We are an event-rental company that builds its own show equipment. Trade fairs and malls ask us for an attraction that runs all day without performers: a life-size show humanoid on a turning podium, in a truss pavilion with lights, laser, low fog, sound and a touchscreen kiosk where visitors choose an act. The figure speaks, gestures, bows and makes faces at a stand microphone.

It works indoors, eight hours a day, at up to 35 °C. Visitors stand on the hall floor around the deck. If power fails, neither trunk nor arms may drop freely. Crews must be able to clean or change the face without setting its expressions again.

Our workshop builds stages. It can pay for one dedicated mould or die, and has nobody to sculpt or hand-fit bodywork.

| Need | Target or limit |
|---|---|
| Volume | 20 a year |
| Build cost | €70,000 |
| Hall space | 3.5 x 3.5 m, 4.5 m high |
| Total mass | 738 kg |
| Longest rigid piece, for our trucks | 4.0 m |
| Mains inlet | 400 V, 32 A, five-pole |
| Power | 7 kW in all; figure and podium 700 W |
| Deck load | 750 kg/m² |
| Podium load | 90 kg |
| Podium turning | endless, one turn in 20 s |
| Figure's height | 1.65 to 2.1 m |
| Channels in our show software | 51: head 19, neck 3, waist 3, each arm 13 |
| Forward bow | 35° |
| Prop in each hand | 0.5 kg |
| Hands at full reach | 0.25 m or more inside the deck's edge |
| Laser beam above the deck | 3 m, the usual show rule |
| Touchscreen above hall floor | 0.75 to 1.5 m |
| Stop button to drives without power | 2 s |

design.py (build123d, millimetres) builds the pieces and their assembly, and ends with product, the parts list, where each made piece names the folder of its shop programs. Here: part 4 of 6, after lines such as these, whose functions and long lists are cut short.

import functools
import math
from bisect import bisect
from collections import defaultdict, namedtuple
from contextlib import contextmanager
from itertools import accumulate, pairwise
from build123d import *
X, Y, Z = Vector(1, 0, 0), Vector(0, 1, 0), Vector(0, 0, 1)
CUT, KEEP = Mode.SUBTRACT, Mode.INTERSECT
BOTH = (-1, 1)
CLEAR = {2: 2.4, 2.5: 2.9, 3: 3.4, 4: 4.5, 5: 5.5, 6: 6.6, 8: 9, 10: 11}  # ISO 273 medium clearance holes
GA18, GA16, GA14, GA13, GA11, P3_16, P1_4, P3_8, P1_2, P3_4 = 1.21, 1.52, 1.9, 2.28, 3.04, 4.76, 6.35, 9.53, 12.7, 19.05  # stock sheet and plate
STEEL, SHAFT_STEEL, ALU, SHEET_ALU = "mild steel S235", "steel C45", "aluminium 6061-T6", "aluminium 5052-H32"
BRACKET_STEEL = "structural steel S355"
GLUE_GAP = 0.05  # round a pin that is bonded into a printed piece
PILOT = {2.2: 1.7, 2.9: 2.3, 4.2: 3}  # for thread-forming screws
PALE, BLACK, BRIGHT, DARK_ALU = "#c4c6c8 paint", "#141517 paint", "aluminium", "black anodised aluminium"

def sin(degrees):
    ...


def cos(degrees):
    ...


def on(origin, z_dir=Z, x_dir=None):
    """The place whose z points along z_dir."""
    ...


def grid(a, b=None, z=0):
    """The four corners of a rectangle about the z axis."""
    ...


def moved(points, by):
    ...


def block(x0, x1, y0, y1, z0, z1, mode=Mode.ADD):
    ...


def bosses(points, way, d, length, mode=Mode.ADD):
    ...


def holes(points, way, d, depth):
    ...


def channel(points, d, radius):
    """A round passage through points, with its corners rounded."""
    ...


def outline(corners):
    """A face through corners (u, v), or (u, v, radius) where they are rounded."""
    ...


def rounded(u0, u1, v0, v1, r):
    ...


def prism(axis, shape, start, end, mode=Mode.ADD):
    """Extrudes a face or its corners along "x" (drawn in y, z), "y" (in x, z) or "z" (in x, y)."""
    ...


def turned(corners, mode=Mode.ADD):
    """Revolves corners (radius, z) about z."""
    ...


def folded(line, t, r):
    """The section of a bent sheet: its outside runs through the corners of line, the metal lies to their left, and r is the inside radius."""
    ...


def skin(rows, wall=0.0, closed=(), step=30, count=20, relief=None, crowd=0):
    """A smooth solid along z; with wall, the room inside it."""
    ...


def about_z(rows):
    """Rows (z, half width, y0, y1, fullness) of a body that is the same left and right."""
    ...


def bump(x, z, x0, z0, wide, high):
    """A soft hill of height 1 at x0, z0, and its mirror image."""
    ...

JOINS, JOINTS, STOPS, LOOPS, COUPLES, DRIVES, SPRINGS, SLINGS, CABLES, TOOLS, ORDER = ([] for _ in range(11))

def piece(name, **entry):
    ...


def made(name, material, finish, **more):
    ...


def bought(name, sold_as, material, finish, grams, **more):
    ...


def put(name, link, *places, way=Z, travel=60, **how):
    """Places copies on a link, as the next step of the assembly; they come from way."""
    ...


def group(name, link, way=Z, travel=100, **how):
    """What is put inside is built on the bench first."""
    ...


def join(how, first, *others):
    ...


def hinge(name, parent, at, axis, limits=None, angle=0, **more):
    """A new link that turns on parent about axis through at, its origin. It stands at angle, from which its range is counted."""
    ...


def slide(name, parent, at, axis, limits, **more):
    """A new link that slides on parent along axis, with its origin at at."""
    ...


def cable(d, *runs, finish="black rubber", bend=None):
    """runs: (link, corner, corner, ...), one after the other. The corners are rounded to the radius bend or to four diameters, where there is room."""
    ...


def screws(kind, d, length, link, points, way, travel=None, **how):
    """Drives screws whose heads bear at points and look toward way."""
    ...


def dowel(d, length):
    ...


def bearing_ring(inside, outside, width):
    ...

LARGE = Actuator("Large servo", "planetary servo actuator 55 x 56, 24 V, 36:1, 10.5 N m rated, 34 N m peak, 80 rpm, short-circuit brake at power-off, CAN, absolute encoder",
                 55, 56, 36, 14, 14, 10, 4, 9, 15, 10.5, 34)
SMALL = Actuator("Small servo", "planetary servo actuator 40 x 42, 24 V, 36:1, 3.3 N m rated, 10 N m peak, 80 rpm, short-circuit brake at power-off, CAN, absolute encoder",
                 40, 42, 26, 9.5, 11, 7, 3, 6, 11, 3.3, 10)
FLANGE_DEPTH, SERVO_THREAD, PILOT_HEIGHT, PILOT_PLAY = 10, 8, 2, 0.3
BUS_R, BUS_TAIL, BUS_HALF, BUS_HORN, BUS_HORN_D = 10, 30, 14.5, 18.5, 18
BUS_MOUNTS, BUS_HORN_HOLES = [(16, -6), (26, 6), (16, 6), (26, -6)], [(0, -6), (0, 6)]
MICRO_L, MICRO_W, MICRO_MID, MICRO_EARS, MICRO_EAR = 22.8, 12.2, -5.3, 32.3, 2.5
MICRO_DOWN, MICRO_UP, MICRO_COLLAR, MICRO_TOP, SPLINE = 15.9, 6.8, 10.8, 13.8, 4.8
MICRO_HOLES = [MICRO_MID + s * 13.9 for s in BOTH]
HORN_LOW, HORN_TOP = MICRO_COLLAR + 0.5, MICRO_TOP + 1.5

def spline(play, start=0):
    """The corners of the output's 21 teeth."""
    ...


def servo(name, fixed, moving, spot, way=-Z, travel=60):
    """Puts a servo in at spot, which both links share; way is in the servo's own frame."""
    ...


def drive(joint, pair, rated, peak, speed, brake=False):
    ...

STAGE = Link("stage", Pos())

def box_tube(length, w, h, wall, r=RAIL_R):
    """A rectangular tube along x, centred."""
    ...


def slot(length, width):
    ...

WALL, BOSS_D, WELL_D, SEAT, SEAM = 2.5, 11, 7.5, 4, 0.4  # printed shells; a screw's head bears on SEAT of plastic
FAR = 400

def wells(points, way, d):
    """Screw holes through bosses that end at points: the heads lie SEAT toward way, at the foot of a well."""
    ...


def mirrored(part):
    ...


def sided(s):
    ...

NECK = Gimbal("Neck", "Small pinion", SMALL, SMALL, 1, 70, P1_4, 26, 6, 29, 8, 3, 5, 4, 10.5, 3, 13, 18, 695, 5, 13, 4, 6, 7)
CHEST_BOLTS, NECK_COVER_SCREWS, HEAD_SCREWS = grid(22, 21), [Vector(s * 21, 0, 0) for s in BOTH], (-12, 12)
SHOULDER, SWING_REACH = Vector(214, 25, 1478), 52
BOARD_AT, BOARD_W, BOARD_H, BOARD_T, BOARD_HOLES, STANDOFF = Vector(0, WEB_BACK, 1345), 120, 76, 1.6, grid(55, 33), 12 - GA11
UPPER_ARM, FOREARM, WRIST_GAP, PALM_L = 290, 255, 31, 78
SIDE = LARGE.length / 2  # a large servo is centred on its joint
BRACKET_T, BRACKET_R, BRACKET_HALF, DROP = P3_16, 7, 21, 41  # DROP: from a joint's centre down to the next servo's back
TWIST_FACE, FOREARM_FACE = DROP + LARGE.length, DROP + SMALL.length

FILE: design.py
ARM_TUBE_W, ARM_TUBE_D, ARM_TUBE_WALL, ARM_TUBE_END, ARM_LAP = 50, 30, 1.5, 58, 44  # the tube ends above the elbow, where the bent forearm passes
ARM_TUBE_X, ARM_TUBE_L = ARM_TUBE_W / 2 - SIDE, UPPER_ARM - TWIST_FACE - BRACKET_T - ARM_TUBE_END
DELTOID = [(-120, -40, 40, -41, 41, 2.4), (-80, -41, 43, -46, 46, 2.4), (-40, -42, 45, -49, 49, 2.6), (0, -42, 42, -49, 49, 2.8), (20, -37, 37, -47, 47, 2.8), (33, -26, 26, -43, 43, 2.8), (41, -9, 9, -33, 33, 2.6)]
DELTOID_CREASE, CREASE_W, CREASE_DEPTH = [(-30, 8), (12, -38), (29, -60), (70, -52)], 3, 0.8  # seen from the front
DELTOID_SCREWS = [Vector(s * 13, -SIDE - BRACKET_T, -22) for s in BOTH]
SLEEVE = about_z([(31 - UPPER_ARM, 37, -32, 32, 4.6), (-190, 37, -34, 34, 4.4), (-122, 37, -33, 33, 4.4)])
SLEEVE_SCREWS = [Vector(-SIDE - BRACKET_T, 0, z) for z in (-198, -226)]
CUFF = about_z([(-FOREARM_FACE - 1, 33, -34, 34, 2.4), (-60, 33, -33, 33, 2.4), (-DROP, 31, -30, 30, 2.4)])
CUFF_SCREWS = [Vector(-24, s * 8, -DROP) for s in BOTH]
FOREARM_SHELL = about_z([(13 - FOREARM, 24, -25, 25, 2.4), (-185, 28, -31, 31, 2.3), (-130, 32, -34, 34, 2.3), (-FOREARM_FACE - 3, 33, -34, 34, 2.4)])
THIN_WALL = 2
# The forearm's frame is a channel with a thick floor. Each finger servo has a pocket of its own in it, and each spool a bore that keeps its tendon in the groove.
FRAME_TOP, FRAME_HALF, FRAME_SIDE, FRAME_FLOOR, FRAME_RIM, FRAME_WALL = 13, 25, 17.5, (-3, 11), -14, 3.7
FRAME_BRIDGE, BRIDGE_T, FORK_T, FORK_SEAT, FORK_WALL, KEY_HOLE = -200, 8, 5, 3, 1.7, 4.5  # a closed box leads from the bridge to the wrist's fork
FINGER_SERVOS = {"index": (-7.2, -114), "little": (7.2, -114), "middle": (-7.2, -148), "ring": (7.2, -148), "thumb": (-7.2, -182)}
SHELL_SEAM, HIGH_LUG, LOW_LUG = 8, -FOREARM_FACE - 8, FRAME_BRIDGE - BRIDGE_T / 2  # the cover lies behind the seam
SHELL_LUGS = [(Vector(s * x, 0, z), X * s) for x, z in ((FRAME_HALF, HIGH_LUG), (BUS_HALF + FORK_T, LOW_LUG)) for s in BOTH]
COVER_LUGS = [(Vector(x, FRAME_SIDE, z), Y) for x, z in ((-12, HIGH_LUG), (12, HIGH_LUG), (0, LOW_LUG))]
HUB_L, HUB_W, HUB_HOLES, HUB_HOLE_D, HUB_POST = 66, 24, [Vector(s * 29.5, 0, 0) for s in BOTH], 2.4, 2
FOREARM_HUB = on((0, FRAME_SIDE + HUB_POST, -131), Y, Z)
SOCKET_ROW, SOCKET_PITCH, HAND_SOCKET = 8.2, 9, 9.2  # the micro servos' sockets on a board, and the first of them on the hand's
# One tendon bends each finger, and a spring straightens it. From frame to hand the tendon runs in a close-wound steel housing, which bears on a ferrule
# in a stepped seat at each end. The housing's PTFE liner carries no load, and runs on to the spool and to the knuckle.
SPOOL_R, SPOOL_RIM, SPOOL_GROOVE, TENDON_R, TENDON_YIELD = 4.5, 6.3, (HORN_LOW + 0.9, HORN_TOP - 1.5), 5.3, 0.7
HOUSING_D, HOUSING_BEND, FERRULE_D, FERRULE_L, FERRULE_FLOOR, FERRULE_SEAT, LINER_HOLE, CHANNEL_D = 2.2, 12, 3, 6, 0.5, 3.2, 1.2, 1.8
FRAME_LEAD, FRAME_SLANT, LANE, LANE_PITCH = 8, 20, 18.5, 2.7  # from a spool's axis to its seat, which leans out toward the housings' lanes
WRIST_GUIDE, WRIST_HOLE, WRIST_SLOT = 13.5, 6, 8
PALM_SEAT, PALM_MOUTH, THUMB_MOUTH, THUMB_LEAD, THUMB_SLANT = Vector(11.4, 0, -36.5), 7, 4, 10, 55  # a mouth is where the tendon leaves for a joint
WRIST_D, WRIST_EAR, WRIST_SEAT, WRIST_WEB = 48, 10, 21, (-17, -11)
PALM = about_z([(8.3 - PALM_L, 11, -42, 42, 4), (-55, 14.5, -42, 42, 3.4), (-32, 15.5, -36, 36, 3), (-12, 14.2, -25, 25, 4)])
FINGER_W, FINGER_T, TONGUE, FINGER_PLAY, FINGER_PIN = 18, 16, 6, 0.3, 3

# A crossed cord couples each joint of a finger to the one before: it runs from drums on the ears of one fork to drums on the tongue of the next link but one.
# Knots hold it, one behind each ear and one in the tongue's groove.
DRUM_R, DRUM_W, CORD_D, CORD_HOLE, KNOT_D, KNOT_L = 5, 1.2, 0.6, 1, 2.4, 1.6
JOINT_GAP = FINGER_T / 2 + FINGER_PLAY  # from a pin to the faces on each side
# The return spring lies in the back of the first link, midway between the two strands of the coupling cord.
# Its cord is knotted in the hand, and passes over the first tongue and through the spring to a nipple.
RETURN_AT, RETURN_BORE, PULLEY_R, RETURN_LEVER, NIPPLE_T = Vector(-4.1, -0.5, -9.5), 6, 4, 4.2, 1  # the lever is the cord's mean distance from the pin
RETURN_WIRE, RETURN_D, RETURN_COILS, RETURN_FREE, RETURN_L, RETURN_RATE = 0.6, 5.6, 17, 30.5, 19.5, 0.62  # N/mm: 7 N as drawn, 11 N in a fist
TONGUE_DRUM, EAR_DRUM = TONGUE / 2 + DRUM_W / 2, TONGUE / 2 + FINGER_PLAY + 1.5 * DRUM_W  # their middles
LINE = "white plastic"  # braided polyethylene
PRINT_PLAY = 0.15  # on each side of a servo in a sintered pocket or fork
FINGERS = {"index": -31.5, "middle": -10.5, "ring": 10.5, "little": 31.5}
PROXIMAL, MIDDLE, TIP, FINGER_BEND, THUMB_BEND = 40, 26, 25, 90, 45
CAPSTAN = Vector(0, 5.5, 10 - TIP)  # a screw in the fingertip, to which the tendon is tied
THUMB_SERVO, THUMB_SERVO_TURN, THUMB_HINGE, THUMB_SPREAD = Vector(0, -27, -48), -90, Vector(0, -23, 15), 75  # the hinge is counted from the servo
ARM_RANGES = {"shoulder swing": (-50, 180), "shoulder lift": (-30, 110), "arm twist": (-80, 110), "elbow": (0, 130), "forearm twist": (-85, 85), "wrist deviation": (-45, 45), "wrist flexion": (-85, 85)}
CROSSING = 128  # a hanging arm lies against the chest: it goes the whole way inward once it is swung this far forward and up
ARM_POSE = {-1: (-18, 18, -7, 94, 6, 6, 38), 1: (-4, 26, -15, 55, -27, -5, 0)}
FINGER_POSE = {-1: (8, 5, 7, 9, 11), 1: (8, 10, 12, 14, 16)}  # thumb first


def pattern(frame, half_pitch, screw, centre):
    """A servo's four screw holes and the hole for its pilot or cable, along the frame's z."""
    with Locations(frame):
        with Locations(*grid(half_pitch)):
            Cylinder(CLEAR[screw] / 2, 2 * BRACKET_T + 1, mode=CUT)
        Cylinder(centre / 2, 2 * BRACKET_T + 1, mode=CUT)


def output_pattern(frame, a=LARGE):
    pattern(frame, a.out, a.screw, a.pilot + PILOT_PLAY)


def back_pattern(frame, a=LARGE):
    pattern(frame, a.back, a.screw, a.spigot + PILOT_PLAY)


def angle_bracket(reach, half_width, toe):
    """One leg lies on a servo's end at +x, the other reach below the origin."""
    out = SIDE + BRACKET_T
    prism("y", folded([(-toe, -reach), (out, -reach), (out, half_width)], BRACKET_T, BRACKET_R), -half_width, half_width)
    prism("x", [(-half_width, -reach), (half_width, -reach), (half_width, half_width, 8), (-half_width, half_width, 8)], -toe, out, KEEP)
    prism("z", [(-toe, -half_width, 6), (out, -half_width), (out, half_width), (-toe, half_width, 6)], -reach, half_width, KEEP)


@made("Swing bracket", BRACKET_STEEL, BLACK)
def make_swing_bracket():
    with BuildPart() as bracket:
        angle_bracket(SWING_REACH, BRACKET_HALF, 18)
        output_pattern(Pos(0, 0, -SWING_REACH))
        back_pattern(on(X * SIDE, X, Y))
    return bracket.part


@made("Lift bracket", BRACKET_STEEL, BLACK)
def make_lift_bracket():
    with BuildPart() as bracket:
        angle_bracket(DROP, BRACKET_HALF, BRACKET_HALF)
        back_pattern(Pos(0, 0, -DROP))
        output_pattern(on(X * SIDE, X, Y))
        holes([(SIDE, p.X, p.Z) for p in DELTOID_SCREWS], X, 3, BRACKET_T)
    return bracket.part


@made("Elbow bracket", BRACKET_STEEL, PALE)
def make_elbow_bracket():
    with BuildPart() as bracket:
        angle_bracket(DROP, 17, 29)
        back_pattern(Pos(0, 0, -DROP), SMALL)
        output_pattern(on(X * SIDE, X, Y))
        holes(CUFF_SCREWS, Z, 2.6, BRACKET_T)
    return bracket.part


@made("Upper arm frame", STEEL, PALE)
def make_upper_arm_frame():
    with BuildPart() as tube:
        box_tube(ARM_TUBE_L, ARM_TUBE_D, ARM_TUBE_W, ARM_TUBE_WALL, 2 * ARM_TUBE_WALL)
    return tube.part


@made("Upper arm plate", BRACKET_STEEL, PALE)
def make_upper_arm_plate():
    w, d = ARM_TUBE_W / 2 + 3, ARM_TUBE_D / 2 + 3
    with BuildPart() as plate:  # welded all round on the tube's end
        prism("z", rounded(ARM_TUBE_X - w, ARM_TUBE_X + w, -d, d, 5), -BRACKET_T, 0)
        output_pattern(Pos())
    return plate.part


@made("Elbow plate", BRACKET_STEEL, PALE)
def make_elbow_plate():
    """Drawn about the elbow's axis, with the figure's front toward -x; its upper end is welded on the tube's side."""
    w, neck, top = BRACKET_HALF, 14, ARM_TUBE_END + ARM_LAP
    with BuildPart() as plate:
        prism("z", [(-w, -w, 8), (w, -w, 8), (w, ARM_TUBE_END, 20), (10, top, 3), (-10, top, 3), (-neck, ARM_TUBE_END, 20), (-neck, 30, 8), (-w, w, 8)], 0, BRACKET_T)
        back_pattern(Pos())
        holes([Y * (UPPER_ARM + p.Z) for p in SLEEVE_SCREWS], Z, 3, BRACKET_T)
    return plate.part


@made("Left deltoid", "PA12", PALE)
def make_left_deltoid():
    lifted = 180 - ARM_RANGES["shoulder lift"][1]
    edge = lambda r: (r * cos(lifted) + (BRACKET_HALF + 1.5) * sin(lifted), r * sin(lifted) - (BRACKET_HALF + 1.5) * cos(lifted))
    with BuildPart() as room:
        add(skin(DELTOID, WALL, ("top",), step=10, count=24))
        bosses(DELTOID_SCREWS, -Y, 10, FAR, CUT)
    with BuildPart() as crease:
        prism("y", folded(DELTOID_CREASE, CREASE_W, 12), -FAR, FAR)
        add(skin(DELTOID, CREASE_DEPTH, ("top",), step=10, count=24), mode=CUT)
    with BuildPart() as cap:
        add(skin(DELTOID, step=10, count=24))
        add(room.part, mode=CUT)
        add(crease.part, mode=CUT)
        wells(DELTOID_SCREWS, -Y, 3)
        block(-FAR, -26, -FAR, FAR, -FAR, FAR, CUT)
        block(-FAR, -10, -SIDE - 2, SIDE + 8, -10, 29, CUT)
        prism("y", [edge(0), edge(70), (-70, 70), (-70, -10)], SIDE - 1, SIDE + BRACKET_T + 1, CUT)  # the swing bracket's way as the arm lifts
    return cap.part


@made("Right deltoid", "PA12", PALE)
def make_right_deltoid():
    return mirrored(make_left_deltoid())


@made("Arm sleeve", "PA12", BLACK)
def make_arm_sleeve():
    with BuildPart() as room:
        add(skin(SLEEVE, THIN_WALL, count=28))
        block(-FAR, -SIDE - BRACKET_T, -7, 7, SLEEVE_SCREWS[1].Z - 8, SLEEVE_SCREWS[0].Z + 8, CUT)
        for s in BOTH:  # ribs that steady its top on the tube
            block(-1.5, 1.5, s * (ARM_TUBE_D / 2 + 0.3), s * FAR, SLEEVE[-1][0] - 15, 0, CUT)
    with BuildPart() as sleeve:
        add(skin(SLEEVE, count=28))
        add(room.part, mode=CUT)
        holes(SLEEVE_SCREWS, -X, CLEAR[3], 10)
        holes(moved(SLEEVE_SCREWS, -X * 2.5), -X, 7, 10)
        prism("x", [(18, 30 - UPPER_ARM), (-40, 79 - UPPER_ARM), (-40, 30 - UPPER_ARM)], -FAR, FAR, CUT)  # room for the bent forearm
    return sleeve.part


@made("Elbow cuff", "PA12", PALE)
def make_elbow_cuff():
    with BuildPart() as room:
        add(skin(CUFF, THIN_WALL, step=10))
        block(-FAR, -20.8, -12, 12, -DROP - 10, 0, CUT)
    with BuildPart() as cuff:
        add(skin(CUFF, step=10))
        add(room.part, mode=CUT)
        holes(CUFF_SCREWS, -Z, PILOT[2.2], 9)
        prism("y", rounded(-19, 19, -FAR, -66, 6), -FAR, 0, CUT)  # window
    return cuff.part


def finger_servo(y, z):
    """Its ears lie against the floor, inside the channel."""
    return on((FRAME_FLOOR[0] - MICRO_EAR, y, z + MICRO_MID), X, -Z)


def frame_seat(y, z):
    """The shoulder on which a finger's housing bears, in line with the outer side of its spool; z points along the housing."""
    shoulder = finger_servo(y, z) * Pos(FRAME_LEAD, math.copysign(SPOOL_R, y), sum(SPOOL_GROOVE) / 2)
    return on(shoulder.position, X * sin(FRAME_SLANT) - Z * cos(FRAME_SLANT), Y)


@made("Forearm frame", "PA12", "black plastic")
def make_forearm_frame():
    top, (inner, outer), fork, low = -FOREARM_FACE, FRAME_FLOOR, BUS_HALF + FORK_T, FRAME_BRIDGE - BRIDGE_T
    w, length, tail = MICRO_W / 2 + PRINT_PLAY, MICRO_L / 2 + 0.25, BUS_TAIL + 0.5 - FOREARM
    with BuildPart() as frame:
        prism("z", rounded(-FRAME_HALF, FRAME_HALF, -FRAME_SIDE, FRAME_SIDE, 6), top - FRAME_TOP, top)
        block(FRAME_RIM, outer, -FRAME_SIDE, FRAME_SIDE, low, top - FRAME_TOP)
        block(FRAME_RIM, inner, FRAME_WALL - FRAME_SIDE, FRAME_SIDE - FRAME_WALL, FRAME_BRIDGE, top - FRAME_TOP, CUT)
        block(-fork, fork, -BUS_R, BUS_R, WRIST_EAR + 1.5 - FOREARM, FRAME_BRIDGE)
        block(-BUS_HALF, BUS_HALF, FORK_WALL - BUS_R, BUS_R - FORK_WALL, tail, low, CUT)
        block(-BUS_HALF, BUS_HALF, -BUS_R, BUS_R, -FOREARM, tail, CUT)
        for s in BOTH:
            seats = [(s * (BUS_HALF + FORK_SEAT), y, x - FOREARM) for x, y in BUS_MOUNTS[:2]]
            holes(seats, X * s, 5.2, FORK_T)
            holes(seats, -X * s, CLEAR[2.5], FORK_SEAT)
        for y, z in FINGER_SERVOS.values():
            servo_at, seat = finger_servo(y, z), frame_seat(y, z)
            way = STAGE.at(seat).way(Z)
            bosses([seat.position], way, 6, FERRULE_L - 1)
            block(inner, servo_at.position.X + MICRO_UP + 0.2, y - w, y + w, z - length, z + length, CUT)
            holes([servo_at.position], X, 2 * SPOOL_RIM + 0.5, FRAME_HALF)
            holes([(servo_at * Pos(x, 0, MICRO_EAR)).position for x in MICRO_HOLES], X, PILOT[2.2], 6.5)
            holes([seat.position - Z * 0.3], Z, LINER_HOLE, FRAME_LEAD)
            holes([seat.position], way, FERRULE_SEAT, 20)
        holes(grid(SMALL.out, z=top), -Z, CLEAR[3], 5)
        holes(grid(SMALL.out, z=top - 5), -Z, 6, FRAME_TOP - 5)
        block(2.5, outer, -9.5, 9.5, top - FRAME_TOP - 14, top - FRAME_TOP, CUT)  # two of the screws go in here
        holes(grid(SMALL.out, z=top - FRAME_TOP)[2:], -Z, KEY_HOLE, top - FRAME_TOP - low)  # for the key
        holes(grid(SMALL.out, z=FRAME_BRIDGE)[:2], -Z, KEY_HOLE, BRIDGE_T)
        block(-2.4, 2.4, 0, FAR, top - 11.5, top - 1.5, CUT)  # the harness turns toward the hub board
        holes([Z * top], -Z, SMALL.pilot + PILOT_PLAY, 11.5)
        for p, way in SHELL_LUGS + COVER_LUGS:
            holes([p], -way, PILOT[2.2], 8)
        posts = [(FOREARM_HUB * Pos(p)).position for p in HUB_HOLES]
        bosses(posts, -Y, 6, HUB_POST + 1)
        holes(posts, -Y, PILOT[2.2], HUB_POST + 4)
    return frame.part


def forearm_skin(lugs, y0, y1):
    """Shell and cover come off sideways, with wrist and hand in place."""
    with BuildPart() as room:
        add(skin(FOREARM_SHELL, THIN_WALL, step=20))
        for p, way in lugs:
            bosses([p], way, 7.5, FAR, CUT)
    with BuildPart() as shell:
        add(skin(FOREARM_SHELL, step=20))
        add(room.part, mode=CUT)
        block(-FAR, FAR, y0, y1, -FAR, 0, KEEP)
        for p, way in lugs:
            holes([p], way, 2.6, SEAT)
            holes([p + way * SEAT], way, 5, 20)
    return shell.part


@made("Forearm shell", "PA12", PALE)
def make_forearm_shell():
    with BuildPart() as shell:
        add(forearm_skin(SHELL_LUGS, -FAR, SHELL_SEAM))
        prism("y", rounded(-19, 19, -128, 0, 8), -FAR, 0, CUT)  # window
    return shell.part


@made("Forearm cover", "PA12", PALE)
def make_forearm_cover():
    return forearm_skin(COVER_LUGS, SHELL_SEAM + SEAM, FAR)


@bought("Ferrule", "brass end ferrule 3 x 6 for a 2.2 mm coil housing", "brass", "brass", 0.2)
def make_ferrule():
    r, bore = FERRULE_D / 2, HOUSING_D / 2 + GLUE_GAP
    with BuildPart() as ferrule:
        turned([(LINER_HOLE / 2, 0), (r, 0), (r, FERRULE_L), (bore, FERRULE_L), (bore, FERRULE_FLOOR), (LINER_HOLE / 2, FERRULE_FLOOR)])
    return ferrule.part


def horn_hub(d):
    """Sits on a micro servo's spline, under the horn screw."""
    bosses([Z * HORN_LOW], Z, d, HORN_TOP - HORN_LOW)


def horn_socket(start=0):
    prism("z", spline(0.05, start), HORN_LOW, MICRO_TOP, CUT)
    holes([Z * HORN_LOW], Z, CLEAR[2], 20)


@made("Tendon spool", "resin", "white plastic")
def make_tendon_spool():
    with BuildPart() as spool:
        horn_hub(2 * SPOOL_RIM)
        turned(rounded(SPOOL_R - CORD_D / 2, SPOOL_RIM, *SPOOL_GROOVE, 0), CUT)
        horn_socket()
        holes([(-SPOOL_R - CORD_D / 2, 0, SPOOL_GROOVE[1])], Z, CORD_HOLE, HORN_TOP)  # the tendon's knot lies over it
    return spool.part


def servo_board():
    with BuildPart() as board:
        block(-HUB_L / 2, HUB_L / 2, -HUB_W / 2, HUB_W / 2, 0, BOARD_T)
        holes(HUB_HOLES, Z, HUB_HOLE_D, BOARD_T)
    return board.part


@made("Hub board", "FR4", "green plastic")
def make_hub_board():
    return servo_board()


@made("Hand board", "FR4", "green plastic")
def make_hand_board():
    return servo_board()


@made("Wrist link", "PA12", BLACK)
def make_wrist_link():
    e, (low, high), r, gap = WRIST_EAR, WRIST_WEB, WRIST_D / 2, BUS_HORN + PRINT_PLAY
    with BuildPart() as link:
        prism("x", [(-e, e, e - 0.5), (e, e, e - 0.5), (e + 4, high), (-e - 4, high)], -r, r)
        prism("y", [(-e, low), (e, low), (e, -WRIST_GAP - e, e - 0.5), (-e, -WRIST_GAP - e, e - 0.5)], -r, r)
        fork = lambda root, mouth, s: [(-gap, root), (gap, root), (gap, mouth - 2 * s), (gap + 1, mouth), (-gap - 1, mouth), (-gap, mouth - 2 * s)]  # with its lead-in
        prism("y", fork(high, e, 1), -r, r, CUT)
        prism("x", fork(low, -WRIST_GAP - e, -1), -r, r, CUT)
        block(-r, r, -r, r, low, high)
        Cylinder(r, FAR, mode=KEEP)
        for s in BOTH:
            for seats, way in (([(s * WRIST_SEAT, y, 0) for _, y in BUS_HORN_HOLES], X * s), ([(y, s * WRIST_SEAT, -WRIST_GAP) for _, y in BUS_HORN_HOLES], Y * s)):
                holes(seats, way, 5.2, 5)
                holes(seats, -way, CLEAR[2.5], 3)
        for s in BOTH:  # holes for the leads toward the back of the hand, and slots in which the housings slide, and move inward as it bends
            holes([(-WRIST_GUIDE, s * WRIST_GUIDE, high)], -Z, WRIST_HOLE, high - low)
            prism("z", Pos(WRIST_GUIDE - WRIST_SLOT / 2, s * WRIST_GUIDE) * slot(WRIST_SLOT + WRIST_HOLE, WRIST_HOLE), low, high, CUT)
    return link.part


def knuckle(w, y=0, z=0):
    """The slot for the next link's tongue, whose pin lies along y at z, with a drum on each ear, and a hole for the coupling cord with room for its knot."""
    wide = EAR_DRUM + DRUM_W / 2
    block(-FAR, FAR, y - wide, y + wide, z - FINGER_T, z + JOINT_GAP, CUT)
    for s in BOTH:
        bosses([(0, y + s * wide, z)], -Y * s, 2 * DRUM_R, DRUM_W)
        holes([(0, y + s * w / 2, z + TENDON_R)], -Y * s, KNOT_D, (w - FINGER_W) / 2 + KNOT_L)
    holes([(0, y - w / 2, z)], Y, FINGER_PIN + GLUE_GAP, w)
    holes([(0, y - w / 2, z + TENDON_R)], Y, CORD_HOLE, w)


def cord_line(length, s):
    """Where the coupling cord on side s leaves the drum at a link's upper pin, and meets that at its lower pin."""
    slant = math.degrees(math.asin(2 * TENDON_R / length))
    touch = Vector(s * cos(slant), 0, -sin(slant)) * TENDON_R
    return touch + Y * s * EAR_DRUM, Vector(0, s * TONGUE_DRUM, -length) - touch


def palm_channel(y, s):
    """From the seat of the finger at y to its knuckle, on the side s. The palm serves both hands: one side takes the tendon, the other the return cord."""
    seat = Vector(s * PALM_SEAT.X, y / 5, PALM_SEAT.Z)
    return [seat, seat - Z * 4.5, Vector(s * 8.4, y, -63), Vector(s * PALM_MOUTH, y, JOINT_GAP - PALM_L)]


@made("Palm", "PA12", PALE)
def make_palm():
    r, thumb, w, gap, mouth = FINGER_T / 2, THUMB_SERVO, MICRO_W / 2 + 0.2, BUS_HALF + PRINT_PLAY, PALM[-1][0]
    with BuildPart() as palm:
        add(skin(PALM, step=10, count=28))
        prism("y", [(-r, 12 - PALM_L), (r, 12 - PALM_L), (r, -PALM_L - r, r - 0.5), (-r, -PALM_L - r, r - 0.5)], -40.5, 40.5)
        for y in FINGERS.values():
            knuckle(22, y, -PALM_L)
        prism("x", [(-gap, -BUS_TAIL - 0.5), (gap, -BUS_TAIL - 0.5), (gap, mouth - 1), (gap + 1, mouth + 1), (-gap - 1, mouth + 1), (-gap, mouth - 1)], -BUS_R - 0.3, BUS_R + 0.3, CUT)
        wide, floor = PALM_SEAT.X + FERRULE_SEAT / 2 + 0.1, PALM_SEAT.Z + FERRULE_L
        block(-wide, wide, -8.2, 8.2, floor, 0, CUT)  # the housings pass the servo here
        block(-12.4, 12.4, 8.2, 12.4, floor, 0, CUT)  # and the thumb servo's lead here
        block(-12.4, 12.4, 9.2, 12.4, floor - 3, floor, CUT)
        prism("x", [(-3, floor), (14, floor), (31, -52), (31, -63), (-3, -63)], -5.5, 5.5, CUT)
        for s in BOTH:
            for y in FINGERS.values():
                seat, *points, end = palm_channel(y, s)
                holes([seat], Z, FERRULE_SEAT, FERRULE_L)
                holes([seat], -Z, LINER_HOLE, 1.5)
                channel([seat - Z * 1.2, *points, end + (end - points[-1]) * 0.1], CHANNEL_D, 6)
        holes([(0, (a + b) / 2, -PALM_L - r) for a, b in pairwise(FINGERS.values())], Z, 3.5, r + JOINT_GAP - 1)  # to the knots between the fingers
        holes([(0, 0, -60)], -Y, 4, 12)  # the thumb servo's lead
        for s in BOTH:
            seats = [(y, s * (BUS_HALF + 3), -x) for x, y in BUS_MOUNTS[:2]]
            holes(seats, Y * s, 5.2, 40)
            holes(seats, -Y * s, CLEAR[2.5], 3)
        block(-FAR, FAR, -FAR, -BUS_HORN, thumb.Z + MICRO_COLLAR, 0, CUT)  # the thumb swings here
        block(-w, w, -FAR, thumb.Y - MICRO_MID + MICRO_L / 2 + 0.2, thumb.Z - MICRO_DOWN - 0.2, thumb.Z + MICRO_COLLAR + 0.3, CUT)
        block(-w, w, -FAR, thumb.Y - MICRO_MID + MICRO_EARS / 2 + 0.2, thumb.Z, thumb.Z + MICRO_COLLAR + 0.3, CUT)
        holes([thumb - Y * MICRO_HOLES[0]], -Z, PILOT[2.2], 7)
        holes([thumb - Y * MICRO_HOLES[0]], Z, 5, 30)
    return palm.part


@piece("Finger pin", bought="ISO2338 3x16", finish="steel")
def make_finger_pin():
    return dowel(FINGER_PIN, 16)


def phalanx(length, forked):
    """It bends toward +x."""
    r = FINGER_T / 2
    end, wide = -length - r * forked, TONGUE / 2 + DRUM_W
    with BuildPart() as link:
        prism("z", rounded(-r, r, -FINGER_W / 2, FINGER_W / 2, 4 if forked else 6.5), end, -r - FINGER_PLAY)
        if forked:
            prism("y", [(-r, 0), (r, 0), (r, end, r - 0.5), (-r, end, r - 0.5)], -FINGER_W, FINGER_W, KEEP)
            knuckle(FINGER_W, 0, -length)
        else:
            fillet(link.edges().group_by(Axis.Z)[0], 6)
        prism("y", [(0.5 - r, r - 0.5, r - 1), (r - 0.5, r - 0.5, r - 1), (r - 0.5, -r - 1), (0.5 - r, -r - 1)], -TONGUE / 2, TONGUE / 2)
        bosses([(0, -wide, 0)], Y, 2 * DRUM_R, 2 * wide)
        block(-r, r, -0.9, 0.9, -JOINT_GAP, r, CUT)  # the tongue's groove, with the return cord's pulley
        bosses([(0, -1, 0)], Y, 2 * PULLEY_R - CORD_D, 2)
        holes([(0, -wide, 0)], Y, FINGER_PIN + FINGER_PLAY, 2 * wide)
        holes([(0, -wide, -TENDON_R)], Y, CORD_HOLE, 2 * wide)
        holes([(TENDON_R, 0, -r)], -Z, CHANNEL_D, length if forked else length - r - 9)
        if forked:
            for start, stop in (cord_line(length, s) for s in BOTH):
                way = (stop - start).normalized()
                holes([start + way * 4], way, 1.5, (stop - start).length - 8)
        else:
            holes([(0, 0, CAPSTAN.Z)], X, 3, r)  # the tendon is tied here
            holes([(0, 0, CAPSTAN.Z)], -X, 3, 2.5)
            holes([CAPSTAN], -Y, PILOT[2.2], 11)
            holes([CAPSTAN], Y, 4.6, FINGER_W)
    return link.part


@made("Proximal phalanx", "PA12", PALE)
def make_proximal_phalanx():
    with BuildPart() as link:
        add(phalanx(PROXIMAL, True))
        holes([RETURN_AT], -Z, RETURN_BORE, PROXIMAL + RETURN_AT.Z - JOINT_GAP)
        holes([RETURN_AT], Z, 1.5, -JOINT_GAP - RETURN_AT.Z)
    return link.part


@made("Return spring", "spring steel", "steel")
def make_return_spring():
    return bearing_ring(RETURN_D - 2 * RETURN_WIRE, RETURN_D, RETURN_L)


@bought("Cord nipple", "brass disc nipple 5.6 x 1 with a 0.8 bore", "brass", "brass", 0.2)
def make_cord_nipple():
    return bearing_ring(0.8, RETURN_D, NIPPLE_T)


@made("Middle phalanx", "PA12", PALE)
def make_middle_phalanx():
    return phalanx(MIDDLE, True)


@made("Fingertip", "PA12", PALE)
def make_fingertip():
    return phalanx(TIP, False)


THUMB = Pos(THUMB_HINGE) * Rot(-THUMB_SPREAD, 0, 0) * Rot(0, 0, 90)  # the thumb's first pin is this frame's y
THUMB_SEAT = Pos(THUMB_MOUTH, 0, JOINT_GAP) * Rot(0, -THUMB_SLANT, 0) * Pos(0, 0, THUMB_LEAD)  # in that frame; z points along the housing
THUMB_KNOT = Pos(-TENDON_R, 0, JOINT_GAP) * Rot(0, -45, 0) * Pos(0, 0, 2.5)


def arm_outline(play):
    return Pos(0, -3) * Rot(0, 0, 90) * slot(14 + 2 * play, 8 + 2 * play)


@bought("Servo arm", "aluminium servo arm 14 x 8 for the 4.8 mm spline of 21 teeth", "aluminium", BRIGHT, 1)
def make_servo_arm():
    with BuildPart() as arm:
        prism("z", arm_outline(0), HORN_LOW, HORN_TOP)
        horn_socket(THUMB_SERVO_TURN)
    return arm.part


@made("Thumb base", "PA12", PALE)
def make_thumb_base():
    r = FINGER_T / 2
    with BuildPart() as fork:
        prism("y", [(-r, 15), (r, 15), (r, -r, r - 0.5), (-r, -r, r - 0.5)], -FINGER_W / 2, FINGER_W / 2)
        knuckle(FINGER_W)
    with BuildPart() as base:
        add(fork.part.moved(THUMB))
        block(-FAR, FAR, -14, FAR, 0, HORN_LOW, CUT)
        bosses([Z * HORN_LOW], Z, 16, 15)
        block(-7.5, 7.5, -12, 0, HORN_LOW, HORN_LOW + 13)
        prism("z", arm_outline(PRINT_PLAY), HORN_LOW, HORN_TOP, CUT)
        holes([Z * HORN_TOP], Z, 4.6, 20)
        for spot, d, hole, lead in ((THUMB_SEAT, FERRULE_SEAT, LINER_HOLE, THUMB_LEAD), (THUMB_KNOT, KNOT_D, CORD_HOLE, 2.5)):
            seat = STAGE.at(THUMB * spot)
            holes([seat.place.position], seat.way(Z), d, 2 * FERRULE_L)
            holes([seat.place.position], seat.way(-Z), hole, lead + 1.5)
    return base.part


def micro_servo(fixed, moving, horn, way=Z, screw=("Tapping", 2.2, 8)):
    """Mounts a micro servo, whose frame both links share, from the side way, and screws the horn on its spline."""
    pair = servo("Micro servo", fixed, moving, Pos(), way, 40)
    screws(*screw, fixed, [(x, 0, MICRO_EAR * (way.Z > 0)) for x in MICRO_HOLES], way)
    put(horn, moving, travel=10)
    screws("Cap", 2, 5, moving, [Z * HORN_TOP], Z)
    return pair


def mount_board(name, link):
    put(name, link)
    screws("Tapping", 2.2, 6.5, link, moved(HUB_HOLES, Z * BOARD_T), Z)


def coupling_cord(fork, middle, tip, length):
    """From one ear of fork across middle, through the tongue of tip, and back to the other ear. It is knotted with the finger straight."""
    wrap = lambda s, y, up: [Vector(s * sin(a), 0, cos(a)) * up * (TENDON_R + 0.25) + Y * s * y for a in (0, 30, 60)]
    strands = [[(fork, (0, s * (FINGER_W / 2 - KNOT_L), TENDON_R), *wrap(s, EAR_DRUM, 1)), (middle, *cord_line(length, s)), (tip, *wrap(s, TONGUE_DRUM, -1)[::-1])] for s in BOTH]
    cable(CORD_D, *strands[0], *[(link, *spots[::-1]) for link, *spots in strands[1][::-1]], finish=LINE)


def taken_in(mouths, angle):
    """The tendon that a finger takes in as each joint bends by angle: it spans them straight from mouth to mouth."""
    span = lambda x, a: (Vector(x, 0, JOINT_GAP) - Vector(TENDON_R, 0, -JOINT_GAP).rotate(Axis.Y, -a)).length
    return sum(span(x, 0) - span(x, angle) for x in mouths)


def return_spring(link, limits):
    rate, low = math.radians(RETURN_LEVER), RETURN_AT - Z * RETURN_L
    nipple = slide(f"{link.name} nipple", link, low, Z, [round(rate * angle, 2) for angle in limits], slack=True)
    spring = put("Return spring", link, Pos(low), way=-Z, travel=40)
    put("Cord nipple", nipple, Pos(0, 0, -NIPPLE_T), way=-Z, travel=25)
    SPRINGS.append({"copy": spring, "from": [nipple.name, link.point(low)], "to": [link.name, link.point(RETURN_AT)]})
    COUPLES.append({"follows": nipple.name, "drive": link.name, "ratio": round(rate, 3), "cable": True})


def build_finger(name, root, holder, angle, limit, links, pin):
    """Hinges links (piece, length) one on the other, from root's origin; they bend toward its +x. Gives them."""
    chain, parent, at = [], root, 0
    for k, (kind, length) in enumerate(links):
        parent = hinge(name if k == 0 else f"{name} {k + 1}", parent, (0, 0, at), -Y, (0, limit), angle)
        copy = put(kind, parent, way=-Z, travel=20)
        if k or pin:
            carrier = (chain[-1][0].at(Pos(0, 0, at)) if k else root)
            join("glue", chain[-1][1] if k else holder, put("Finger pin", carrier, on((0, -8, 0), Y), way=Y, travel=20))
        if k == 0:
            return_spring(parent, (-angle, limit - angle))
        chain.append((parent, copy))
        at = -length
    screws("Tapping", 2.2, 9.5, parent, [CAPSTAN], Y)
    forks = [root, *(link.at(Pos(0, 0, -length)) for (link, _), (_, length) in zip(chain, links))]
    for fork, (middle, _), (tip, _), (_, length) in zip(forks, chain, chain[1:], links):
        coupling_cord(fork, middle, tip, length)
        COUPLES.append({"follows": tip.name, "drive": name, "ratio": 1, "cable": True})
    return [link for link, _ in chain]


def palm_side(s):
    """Turns +x toward the inside of the hand on the side s."""
    return Rot(0, 0, 90 + 90 * s)


def mount_shoulder(chest, s):
    """The swing servo is screwed in before the chest is closed."""
    centre = chest.at(Pos(s * SHOULDER.X, SHOULDER.Y, SHOULDER.Z))
    swing = hinge(f"{sided(s).lower()} shoulder swing", centre, (0, 0, 0), -X, ARM_RANGES["shoulder swing"], ARM_POSE[s][0])
    spot = on(-X * s * SWING_REACH, X * s, Y)
    drive(swing, servo(LARGE.name, centre, swing, spot, Z), LARGE.rated, LARGE.peak, 90)
    screws("Cap", 4, 10, centre.at(spot), grid(LARGE.back, z=-LARGE.length - GA11), -Z)
    return swing

def build_hand(wrist, hand, s):
    """Gives the palm, and the links of each finger."""
    arm = sided(s).lower()
    with group(f"{arm} hand", wrist, -Z, 60):
        palm = put("Palm", hand)
        put("Ferrule", hand, *[Pos(palm_channel(y, -s)[0]) for y in FINGERS.values()], travel=30)
        seat = hand.at(Pos(THUMB_SERVO))
        thumb = hinge(f"{arm} thumb swing", seat, (0, 0, 0), -Z * s, (0, 70), 10)
        drive(thumb, servo("Micro servo", seat, thumb, Rot(0, 0, THUMB_SERVO_TURN), X, 50), 0.12, 0.37, 300)
        screws("Tapping", 2.2, 8, seat, [(0, -MICRO_HOLES[0], MICRO_EAR)], Z)
        drive(hand, servo("Bus servo", hand, wrist.at(Pos(0, 0, -WRIST_GAP)), on((0, 0, 0), -Y, -Z), -X), 0.8, 2.4, 400)
        for t in BOTH:
            screws("Button", 2.5, 8, hand, [(y, t * (BUS_HALF + 3), -x) for x, y in BUS_MOUNTS[:2]], Y * t)
        with group(f"{arm} thumb base", thumb, Z, 6, then=[-Y * 40]):
            base = put("Thumb base", thumb)
            join("glue", base, put("Servo arm", thumb, way=-Z, travel=10))
        screws("Cap", 2, 5, thumb, [Z * HORN_TOP], Z)
        put("Ferrule", thumb.at(THUMB * THUMB_SEAT), travel=10)
        links = [("Proximal phalanx", PROXIMAL), ("Middle phalanx", MIDDLE), ("Fingertip", TIP)]
        chains = {"thumb": build_finger(f"{arm} thumb", thumb.at(THUMB), base, FINGER_POSE[s][0], THUMB_BEND, links[::2], True)}
        for (finger, y), angle in zip(FINGERS.items(), FINGER_POSE[s][1:]):
            with group(f"{arm} {finger} finger", hand, -Z, 30):
                chains[finger] = build_finger(f"{arm} {finger}", hand.at(Pos(0, y, -PALM_L) * palm_side(s)), palm, angle, FINGER_BEND, links, False)
        for y in sorted(FINGERS.values(), key=abs):
            join("glue", palm, put("Finger pin", hand, on((0, y - 8, -PALM_L), Y), way=Y * math.copysign(1, y), travel=55 - abs(y)))
    for t in BOTH:
        screws("Button", 2.5, 6, wrist, [(y, t * WRIST_SEAT, -WRIST_GAP) for _, y in BUS_HORN_HOLES], Y * t)
    return palm, chains


def build_forearm(forearm, wrist, hand, s):
    put("Forearm frame", forearm, way=-Z)
    for p in grid(SMALL.out, z=-FOREARM_FACE - 5):
        screws("Cap", 3, 10, forearm, [p], -Z, 18.5, then=[X * 6 * p.X])
    winches = {}
    for finger, (y, z) in FINGER_SERVOS.items():
        seat = forearm.at(finger_servo(y, z))
        spool = hinge(f"{sided(s).lower()} {finger} spool", seat, (0, 0, 0), Z * math.copysign(1, y))
        winches[finger] = spool, micro_servo(seat, spool, "Tendon spool", -Z)
        put("Ferrule", forearm.at(frame_seat(y, z)), travel=14)
    mount_board("Hand board", forearm.at(FOREARM_HUB))
    drive(wrist, servo("Bus servo", forearm.at(Pos(0, 0, -FOREARM)), wrist, on((0, 0, 0), -X, Z), -X), 0.8, 2.4, 400)
    for t in BOTH:
        screws("Button", 2.5, 8, forearm, [(t * (BUS_HALF + FORK_SEAT), y, x - FOREARM) for x, y in BUS_MOUNTS[:2]], X * t)
    put("Wrist link", wrist, palm_side(s), way=-Z)
    for t in BOTH:
        screws("Button", 2.5, 6, wrist, [(t * WRIST_SEAT, y, 0) for _, y in BUS_HORN_HOLES], X * t)
    palm, chains = build_hand(wrist, hand, s)
    for name, lugs, side in (("Forearm shell", SHELL_LUGS, -Y), ("Forearm cover", COVER_LUGS, Y)):
        put(name, forearm, way=side, travel=45)
        for p, way in lugs:
            screws("Tapping", 2.2, 9.5, forearm, [p + way * SEAT], way, 25)
    for finger, (spool, pair) in winches.items():
        first, *others = chains[finger]
        mouth, limit = (THUMB_MOUTH, THUMB_BEND) if finger == "thumb" else (PALM_MOUTH, FINGER_BEND)
        # The ratio is the mean of the stroke. It is least with the finger straight, and gives the ratings there, less the spring's moment.
        mean, least = (taken_in([mouth, *[TENDON_R] * len(others)], angle) / math.radians(angle) / SPOOL_R for angle in (limit, 1))
        spring = RETURN_RATE * (RETURN_FREE - RETURN_L) * (PALM_MOUTH - RETURN_AT.X) / 2000
        COUPLES.append({"follows": spool.name, "drive": first.name, "ratio": round(mean, 1), "cable": True})
        drive(first, pair, 0.12 * least * TENDON_YIELD - spring, 0.37 * least * TENDON_YIELD - spring, round(300 / mean))
    TOOLS.append({"on": palm, "at": hand.point((-s * 25, 0, -70)), "payload_kg": 0.5})


def build_arm(swing, s):
    arm, pose = sided(s).lower(), dict(zip(ARM_RANGES, ARM_POSE[s]))
    joint = lambda name, parent, z, axis, **more: hinge(f"{arm} {name}", parent, (0, 0, z), axis, ARM_RANGES[name], pose[name], **more)
    lift = joint("shoulder lift", swing, 0, -Y * s, after={swing.name: CROSSING - pose["shoulder swing"], f"{arm} elbow": -pose["elbow"]})
    upper = joint("arm twist", lift, 0, -Z * s)
    elbow = joint("elbow", upper, -UPPER_ARM, -X)
    forearm = joint("forearm twist", elbow, 0, -Z * s)
    wrist = joint("wrist deviation", forearm, -FOREARM, -X)
    hand = joint("wrist flexion", wrist, -WRIST_GAP, Y * s)

    def actuator(a, fixed, moving, spot, speed):
        drive(moving, servo(a.name, fixed, moving, spot, Z), a.rated, a.peak, speed)
        screws("Button", a.screw, 12, fixed.at(spot), grid(a.back, z=-a.length - BRACKET_T), -Z)

    def on_output(link, spot, travel=None):
        screws("Button", 4, 12, link.at(spot), grid(LARGE.out, z=BRACKET_T), Z, travel)

    put("Swing bracket", swing, on((0, 0, 0), X * s, Y), way=X * s)
    on_output(swing, on(-X * s * SWING_REACH, X * s, Y))
    lift_face, twist_face, elbow_face = on(-Y * SIDE, -Y, X), on(-Z * TWIST_FACE, -Z, Y), on(X * SIDE, X, Z)
    actuator(LARGE, swing, lift, lift_face, 90)
    with group(f"{arm} arm", lift, -Y):
        put("Lift bracket", lift, Rot(0, 0, -90))
        actuator(LARGE, lift, upper, twist_face, 120)
        with group(f"{arm} upper arm frame", upper, -Z):
            tube = put("Upper arm frame", upper, Pos(ARM_TUBE_X, 0, ARM_TUBE_END - UPPER_ARM + ARM_TUBE_L / 2) * Rot(0, 90, 0))
            join("weld", tube, put("Upper arm plate", upper, Pos(0, 0, -TWIST_FACE)), put("Elbow plate", upper, on((-SIDE - BRACKET_T, 0, -UPPER_ARM), X, Y), way=-X))
        on_output(upper, twist_face, ARM_TUBE_L + 10)
        put("Arm sleeve", upper, way=-Z, travel=200)
        screws("Button", 3, 6, upper, moved(SLEEVE_SCREWS, -X * 2.5), -X)
        actuator(LARGE, upper.at(Pos(0, 0, -UPPER_ARM)), elbow, elbow_face, 120)
        with group(f"{arm} forearm", elbow, X, 80):
            put("Elbow bracket", elbow)
            actuator(SMALL, elbow, forearm, on(-Z * FOREARM_FACE, -Z, X), 180)
            put("Elbow cuff", elbow, way=-Z)
            screws("Tapping", 2.2, 13, elbow, moved(CUFF_SCREWS, Z * BRACKET_T), Z)
            build_forearm(forearm, wrist, hand, s)
        on_output(elbow, elbow_face)
    on_output(lift, lift_face)
    put(f"{sided(s)} deltoid", lift, way=X * s, travel=90)
    screws("Cap", 3, 8, lift, moved(DELTOID_SCREWS, -Y * SEAT), -Y)


# ================================================================ the head, with its origin where the neck's axes cross

HEAD = about_z([(48, 15, -80, -50, 2.2), (54, 29, -90, -25, 2.2), (66, 43, -93, 10, 2.2), (80, 53, -95, 45, 2.3), (97, 61, -97, 63, 2.4), (120, 68, -97, 78, 2.5), (145, 73, -95, 91, 2.6),
                (170, 75, -95, 98, 2.7), (195, 75, -97, 100, 2.6), (220, 70, -91, 95, 2.4), (245, 56, -72, 78, 2.2), (262, 34, -44, 51, 2.1), (269, 11, -12, 19, 2)])
SKIN_T, SKULL_T, CREST_W, CREST_H = 2, 3, 24, 2
HAIRLINE = [(-FAR / 2, 243), (-58, 240, 30), (-8, 206, 30), (9, 178, 30), (9, 0), (-FAR / 2, 0)]  # the face lies in front of it
THROAT = [(-66, 0), (-66, 50), (-42, 68), (-25, 82), (0, 82), (0, 0)]  # under the chin the skin ends where its mould parts
NECK_R, NECK_RIM, NECK_TOP = 52, -12, 104
HEAD_FLOOR, PLATE_IN, PLATE_T, PLATE_FRONT, PLATE_BACK, PLATE_TOP = NECK.depth, NECK.wide / 2, GA14, -45, 80, 196
PLATE_OUT = PLATE_IN + PLATE_T
FACE_SERVOS = [(y, z) for z in (184, 162, 140) for y in (-14, 20, 54)]
FRONT_SCREWS, BACK_SCREWS = [(-39, z) for z in (151, 173)], [(75.5, z) for z in (158, 186)]
SKULL_SCREWS, CRANIUM_SCREWS = [Vector(0, -52, z) for z in (138, 198)], [Vector(0, PLATE_BACK, z) for z in (166, 178)]
EYE, EYE_R, EYE_BAR, EYE_PIN = Vector(32, -72, 167), 12.5, -52, 1.5
LID_R, LID_T, LID_EDGE, LID_SPAN, LID_HUB, LID_PIN = 13.1, 1.3, 20, 50, 3.5, 2
LID_SEATS = {"long": (3.2, 8), "short": (8.2, 13)}  # each hub's place along the pin
BRIDGE_SCREWS = [Vector(0, EYE_BAR, EYE.Z + s * 9) for s in BOTH]
JAW, MOUTH, CHIN_HALF, CHIN_BACK, JAW_ARM = Vector(0, -8, 112), 96, 27, -67, 3.5
EAR, EAR_W, EAR_H = Vector(67, 26, 143), 28, 58
CRANK_R, CRANK_T, ROD_D, ROD_HOLE, PIVOT_PLAY = 8.5, 2, 0.8, 0.85, 0.05  # an eye's rods are straight, with a Z-bend in the eye and a stopper on the crank
PAN_LEVER, PAN_ARM = 6.5, (3.4, 4.9)  # rods and pivot leave an eye 1.3 degrees of play
EYE_HOLDS = {"eye pan": Vector(PAN_LEVER, 0, PAN_ARM[1] + ROD_D / 2), "eye tilt": Vector(0, 3.5, -11)}  # counted from the left eye's centre
STOPPER_D, STOPPER_L, STOPPER_WIRE, KEEPER_T = 4, 3.5, Vector(0, CRANK_R, HORN_TOP + 1.2), 0.8
# A lid's rod runs straight from a fin beside the nose to its crank. The fin has a hole for each way up: a lid is the upper one of one eye and the lower one of the other.
LID_ROD_D, LID_ROD_L, LID_ROD_BEND, FIN_X, FIN_R, FIN_HOLES = 1.2, 58.4, 2.4, 11, 11.5, (LID_EDGE + 8, LID_EDGE + LID_SPAN - 8)
LID_RANGES = {"upper lid": (-10, 30), "lower lid": (-15, 10)}
MOUTH_HALF = 25
# In the order of FACE_SERVOS; each crank points up (1) or down (-1), so that no two rods or wires meet.
FACE_WORKS = {"upper lid": -1, "inner brow": 1, "outer brow": 1, "eye tilt": -1, "eye pan": 1, "cheek": -1, "lower lid": 1, "upper lip": -1, "mouth corner": -1}
STUD_GRIP, BARB = 0.4, 0.6
FACE_STUDS = [(s * x, z, 6, 5) for s in BOTH for x, z in ((28, 214), (26, 122))]  # place, hole and length of the neck
CHIN_STUDS = [(s * 10, 76, 4, 3.6) for s in BOTH]
# At each of these points of the bone an anchor slides up and down on a pin in the eye frame, and its stem buttons into a peg of the skin. So the skin peels off whole,
# and the skull comes off after it with no wire undone. A stranded wire, bonded into the anchor and clamped in a stopper on the crank, pushes and pulls it from a steel sleeve.
FACE_POINTS = {"inner brow": Vector(16, -94, 194), "outer brow": Vector(41, -82, 194), "cheek": Vector(46, -78, 130), "upper lip": Vector(14, -94, 109), "mouth corner": Vector(36, -85, 104)}
FACE_PEGS = [Vector(s * p.X, p.Y, p.Z) for p in FACE_POINTS.values() for s in BOTH]
SKIN_PEG_D, SKIN_PEG_L, SKIN_TRAVEL, STEM_D, BEAD_D = 6, 5.5, 5, 2.5, 3.6  # the travel is each way
SLEEVE_D, SLEEVE_HOLE, SLEEVE_BEND, SLEEVE_YIELD = 1.5, 1.8, 8, 0.7
ANCHOR_W, ANCHOR_H, ANCHOR_FRONT, ANCHOR_BACK, ANCHOR_PIN, ANCHOR_WIRE, ANCHOR_LUG = 6, 8, 6, 13.5, Y * 8.5, Y * 11.5, 3
ANCHOR_REACH = ANCHOR_H / 2 + SKIN_TRAVEL + ANCHOR_LUG  # half the pin's length
CAGE_T, CAGE_PLATES, CAGE_FRONT = 6, (184, 123), -62  # the undersides of the two plates that carry the anchors' cages, and their front edge
GUIDE_Y, GUIDE_T, GUIDE_FOOT, GUIDE_XS = FRONT_SCREWS[0][0], 12, 3, (PLATE_OUT + STOPPER_WIRE.Z, 43)  # for the servos of the second and third column
GUIDE_ROWS = (FACE_SERVOS[0][1] + CRANK_R, FACE_SERVOS[3][1], FACE_SERVOS[6][1] - CRANK_R)
HUB_SHELF = PLATE_TOP + 3
HUB_INLET = Vector(-19, 0, BOARD_T + 4)
HEAD_HUBS = [on((0, y, HUB_SHELF + HUB_POST), Z, X) for y in (-32.5, 69)]


def eye_sockets(x, z):
    return -6 * bump(x, z, EYE.X - 1, EYE.Z, 17, 11)


def features(x, z):
    ridge = max(min((178 - z) / 48, 1), 0) ** 1.2 / (1 + math.exp(min((122 - z) / 2.2, 50)))
    nose = 20 * ridge * math.exp(-(x / (6.5 + 4 * ridge)) ** 2) + 6 * bump(x, z, 13, 126, 6, 6)
    mouth = 5 * bump(x, z, 0, MOUTH + 5, 21, 4.5) + 5.5 * bump(x, z, 0, MOUTH - 6, 18, 4.5)
    return eye_sockets(x, z) + nose + mouth + 3 * bump(x, z, 30, 184, 24, 6) + 3.5 * bump(x, z, 42, 138, 18, 16) + 4 * bump(x, z, 0, 66, 20, 10)


@functools.cache
def head_body(depth):
    """The face as it is seen (depth 0), or the surface that lies depth under it."""
    if depth == 0:
        return skin(HEAD, step=5, count=64, relief=features, crowd=3)
    return skin(HEAD, depth, ("top", "bottom"), step=9, count=40, relief=eye_sockets, crowd=2)


def face_openings(gap):
    """Leaves the part in front of the hairline, with openings for the neck, the mouth and the eyes."""
    prism("x", [(c[0] - gap, c[1] - gap, *c[2:]) for c in HAIRLINE], -FAR, FAR, KEEP)
    holes([(0, 0, 0)], Z, 2 * NECK_R + 2, NECK_TOP + 2)
    prism("x", THROAT, -FAR, FAR, CUT)
    prism("y", Pos(0, MOUTH) * slot(2 * MOUTH_HALF, 1), -FAR, 0, CUT)
    for s in BOTH:
        eye = Vector(s * EYE.X, EYE.Y, EYE.Z)
        with BuildSketch(Plane(on(eye, -Y, X))) as opening:
            Ellipse(14 + 3 * gap, 6 + 9 * gap)
        extrude(opening.sketch, amount=40, mode=CUT)
        with Locations(Pos(eye) * Rot(0, 0, 90)):
            Sphere(LID_R + LID_T + 0.6, mode=CUT)


def stud_holes(studs):
    for x, z, d, _ in studs:
        holes([(x, -30, z)], -Y, d, FAR)


@functools.cache
def anchor_stem():
    r, bead = STEM_D / 2, BEAD_D / 2
    with BuildPart() as stem:
        revolve(outline([(0, 0), (r, 0), (bead, 1), (bead, 2), (r, 2.6), (r, ANCHOR_FRONT), (0, ANCHOR_FRONT)]), Axis.Y)
    return stem.part


@functools.cache
def skin_room():
    """What lies under the skin, less the barbed studs that button it to skull and jaw and the pegs that move it."""
    with BuildPart() as room:
        add(head_body(SKIN_T))
        for x, z, d, neck in FACE_STUDS + CHIN_STUDS:
            r, bone = (d + STUD_GRIP) / 2, min(hit.Y for hit, _ in head_body(SKIN_T).find_intersection_points(Axis((x, 0, z), Y)))
            with BuildPart(mode=Mode.PRIVATE) as stud:
                turned([(0, -14), (r, -14), (r, neck), (r + BARB, neck), (r - 0.8, neck + 3), (0, neck + 3)])
            add(stud.part.moved(on((x, bone, z), Y)), mode=CUT)
        holes(moved(FACE_PEGS, Y * SKIN_PEG_L), -Y, SKIN_PEG_D, 20)
        with Locations(*FACE_PEGS):
            add(anchor_stem())
    return room.part


@made("Face skin", "silicone", "#cfd0d2 rubber")
def make_face_skin():
    with BuildPart() as face:  # its cheeks stretch as the jaw takes the chin down
        add(head_body(0))
        add(skin_room(), mode=CUT)
        face_openings(0)
    return face.part


@made("Skull", "resin", "white plastic")
def make_skull():
    w, run = SKIN_PEG_D / 2 + 0.5, SKIN_PEG_D / 2 + SKIN_TRAVEL + 0.5
    with BuildPart() as room:
        add(head_body(SKIN_T + SKULL_T))
        bosses(SKULL_SCREWS, -Y, 10, FAR, CUT)
    with BuildPart() as skull:
        add(head_body(SKIN_T))
        add(room.part, mode=CUT)
        block(-CHIN_HALF - 0.5, CHIN_HALF + 0.5, -FAR, 0, 0, MOUTH + 0.6, CUT)
        face_openings(1)
        wells(SKULL_SCREWS, -Y, 2.9)
        stud_holes(FACE_STUDS)
        for p in FACE_PEGS:  # a window for each peg; where the cheek falls back, the cage's lower lug stands in it too
            low = ANCHOR_REACH + 0.5 if p.Z < EYE.Z and abs(p.X) > CHIN_HALF else run
            block(p.X - w, p.X + w, p.Y - 20, p.Y + ANCHOR_BACK + CAGE_T, p.Z - low, p.Z + run, CUT)
    return skull.part


@made("Skin anchor", "resin", "white plastic")
def make_skin_anchor():
    with BuildPart() as anchor:
        block(-ANCHOR_W / 2, ANCHOR_W / 2, ANCHOR_FRONT, ANCHOR_BACK, -ANCHOR_H / 2, ANCHOR_H / 2)
        add(anchor_stem())
        holes([ANCHOR_PIN - Z * ANCHOR_H / 2], Z, LID_PIN + 0.2, ANCHOR_H)
        holes([ANCHOR_WIRE - Z * ANCHOR_H / 2], Z, ROD_D + 0.2, ANCHOR_H)
    return anchor.part


@piece("Anchor pin", bought=f"ISO2338 {LID_PIN}x{2 * ANCHOR_REACH:g}", finish="steel")
def make_anchor_pin():
    return dowel(LID_PIN, 2 * ANCHOR_REACH)


@made("Jaw", "PA12", "white plastic")
def make_jaw():
    with BuildPart() as room:
        add(head_body(SKIN_T + SKULL_T))
        for s in BOTH:
            block(s * BUS_HORN, s * (BUS_HORN + JAW_ARM), -FAR, 0, 80, 92, CUT)
        block(-BUS_HORN, BUS_HORN, -FAR, -86, 86, MOUTH, CUT)  # lower teeth
    with BuildPart() as jaw:
        add(head_body(SKIN_T))
        block(0.5 - CHIN_HALF, CHIN_HALF - 0.5, -FAR, CHIN_BACK, 0, MOUTH - 1, KEEP)
        add(room.part, mode=CUT)
        for s in BOTH:
            prism("x", [(JAW.Y + 10, JAW.Z - 10, 9), (JAW.Y + 10, JAW.Z + 10, 9), (JAW.Y - 14, JAW.Z + 10, 9), (-72, 92), (-72, 80), (JAW.Y - 14, JAW.Z - 10)], s * BUS_HORN, s * (BUS_HORN + JAW_ARM))
        holes([JAW + Vector(-30, 0, z) for _, z in BUS_HORN_HOLES], X, CLEAR[2.5], 60)
        stud_holes(CHIN_STUDS)
    return jaw.part


def ear_outline(grow):
    return rounded(EAR.Y - EAR_W / 2 - grow, EAR.Y + EAR_W / 2 + grow, EAR.Z - EAR_H / 2 - grow, EAR.Z + EAR_H / 2 + grow, EAR_W / 2 - 1 + grow)


@made("Cranium", "PA12", "#55575a paint")
def make_cranium():
    with BuildPart() as room:
        add(skin(HEAD, WALL, ("top", "bottom"), step=10, count=28))
        prism("y", rounded(-6, 6, CRANIUM_SCREWS[0].Z - 6, CRANIUM_SCREWS[1].Z + 6, 5), PLATE_BACK, FAR, CUT)
        for s in BOTH:
            prism("x", ear_outline(2), s * (EAR.X - 4), s * FAR, CUT)
    with BuildPart() as crest:
        add(skin([(z + CREST_H, *rest) for z, *rest in HEAD[-5:]], step=10, count=28))
        block(-CREST_W / 2, CREST_W / 2, -FAR, -20, HAIRLINE[0][1] - 5, FAR, KEEP)
    with BuildPart() as cranium:
        add(skin(HEAD, step=10, count=28))
        add(crest.part)
        add(room.part, mode=CUT)
        prism("x", [(c[0] + SEAM, c[1] + SEAM * bool(c[1]), *c[2:]) for c in HAIRLINE], -FAR, FAR, CUT)
        holes([(0, 0, 0)], Z, 2 * NECK_R + 2, NECK_TOP + 2)
        wells(CRANIUM_SCREWS, Y, 2.9)
        for s in BOTH:
            prism("x", ear_outline(0.2), s * EAR.X, s * FAR, CUT)
    return cranium.part


@made("Ear", "PA12", PALE)
def make_ear():
    with BuildPart() as ear:
        prism("z", rounded(-EAR_W / 2, EAR_W / 2, -EAR_H / 2, EAR_H / 2, EAR_W / 2 - 1), 0, 12)
        fillet(ear.edges().group_by(Axis.Z)[-1], 3)
        prism("z", rounded(5 - EAR_W / 2, EAR_W / 2 - 5, 8 - EAR_H / 2, EAR_H / 2 - 8, 8), 7, 12, CUT)
    return ear.part


@made("Neck cover", "PA12", BLACK)
def make_neck_cover():
    with BuildPart() as neck:
        turned([(NECK_R - 1.5, NECK_RIM), (NECK_R, 0, 30), (NECK_R - 1.5, 35, 150), (NECK_R, NECK_TOP), (NECK_R - WALL, NECK_TOP), (NECK_R - 1.5 - WALL, 35, 150), (NECK_R - WALL, 0, 30), (NECK_R - 1.5 - WALL, NECK_RIM)])
        block(-CHIN_HALF, CHIN_HALF, -FAR, 0, 66, FAR, CUT)
        block(-9, 9, -27, NECK_R - 2, HEAD_FLOOR, HEAD_FLOOR + SEAT)
        holes([(0, p.X, HEAD_FLOOR) for p in NECK_COVER_SCREWS], Z, CLEAR[3], SEAT)
        holes([(-FAR, y, HEAD_FLOOR - NECK.base / 2) for y in HEAD_SCREWS], X, 6.5, 2 * FAR)  # the key's way to the head's screws
    return neck.part


def face_servo(s, y, z):
    return on((s * PLATE_OUT, y + MICRO_MID, z), X * s, -Y)


@made("Head plate", SHEET_ALU, BRIGHT)
def make_head_plate():
    with BuildPart() as plate:
        prism("x", [(-22, HEAD_FLOOR - NECK.base, 3), (22, HEAD_FLOOR - NECK.base, 3), (30, 112, 15), (72, 128, 8), (PLATE_BACK, 150, 8), (PLATE_BACK, PLATE_TOP, 4), (PLATE_FRONT, PLATE_TOP, 4),
                    (PLATE_FRONT, 130, 6), (-24, 112, 15)], 0, PLATE_T)
        holes([(0, y, HEAD_FLOOR - NECK.base / 2) for y in HEAD_SCREWS], X, CLEAR[3], PLATE_T)
        holes([(0, y, z) for y, z in FRONT_SCREWS + BACK_SCREWS], X, 2.6, PLATE_T)
        holes([JAW], X, BUS_HORN_D + 1.5, PLATE_T)
        holes([JAW + Vector(0, x, y) for x, y in BUS_MOUNTS[:2]], X, CLEAR[2.5], PLATE_T)
        for y, z in FACE_SERVOS:
            block(0, PLATE_T, y - MICRO_L / 2 - 0.25, y + MICRO_L / 2 + 0.25, z - MICRO_W / 2 - 0.25, z + MICRO_W / 2 + 0.25, CUT)
            holes([(0, y + x - MICRO_MID, z) for x in MICRO_HOLES], X, 2, PLATE_T)
    return plate.part


def spine(y0, y1, z0, points, hub):
    """A spacer between the head plates, with a shelf for a hub board."""
    block(-PLATE_IN, PLATE_IN, y0, y1, z0, PLATE_TOP)
    holes([(-PLATE_IN, y, z) for y, z in points], X, PILOT[2.2], 2 * PLATE_IN)
    posts = [(hub * Pos(p)).position for p in HUB_HOLES]
    block(-HUB_L / 2, HUB_L / 2, posts[0].Y - 6, posts[0].Y + 6, PLATE_TOP + 0.2, HUB_SHELF)
    block(-PLATE_IN, PLATE_IN, min(y0, posts[0].Y - 6), max(y1, posts[0].Y + 6), PLATE_TOP - 2, HUB_SHELF)
    bosses(posts, -Z, 6, HUB_POST)
    holes(posts, -Z, PILOT[2.2], 8)
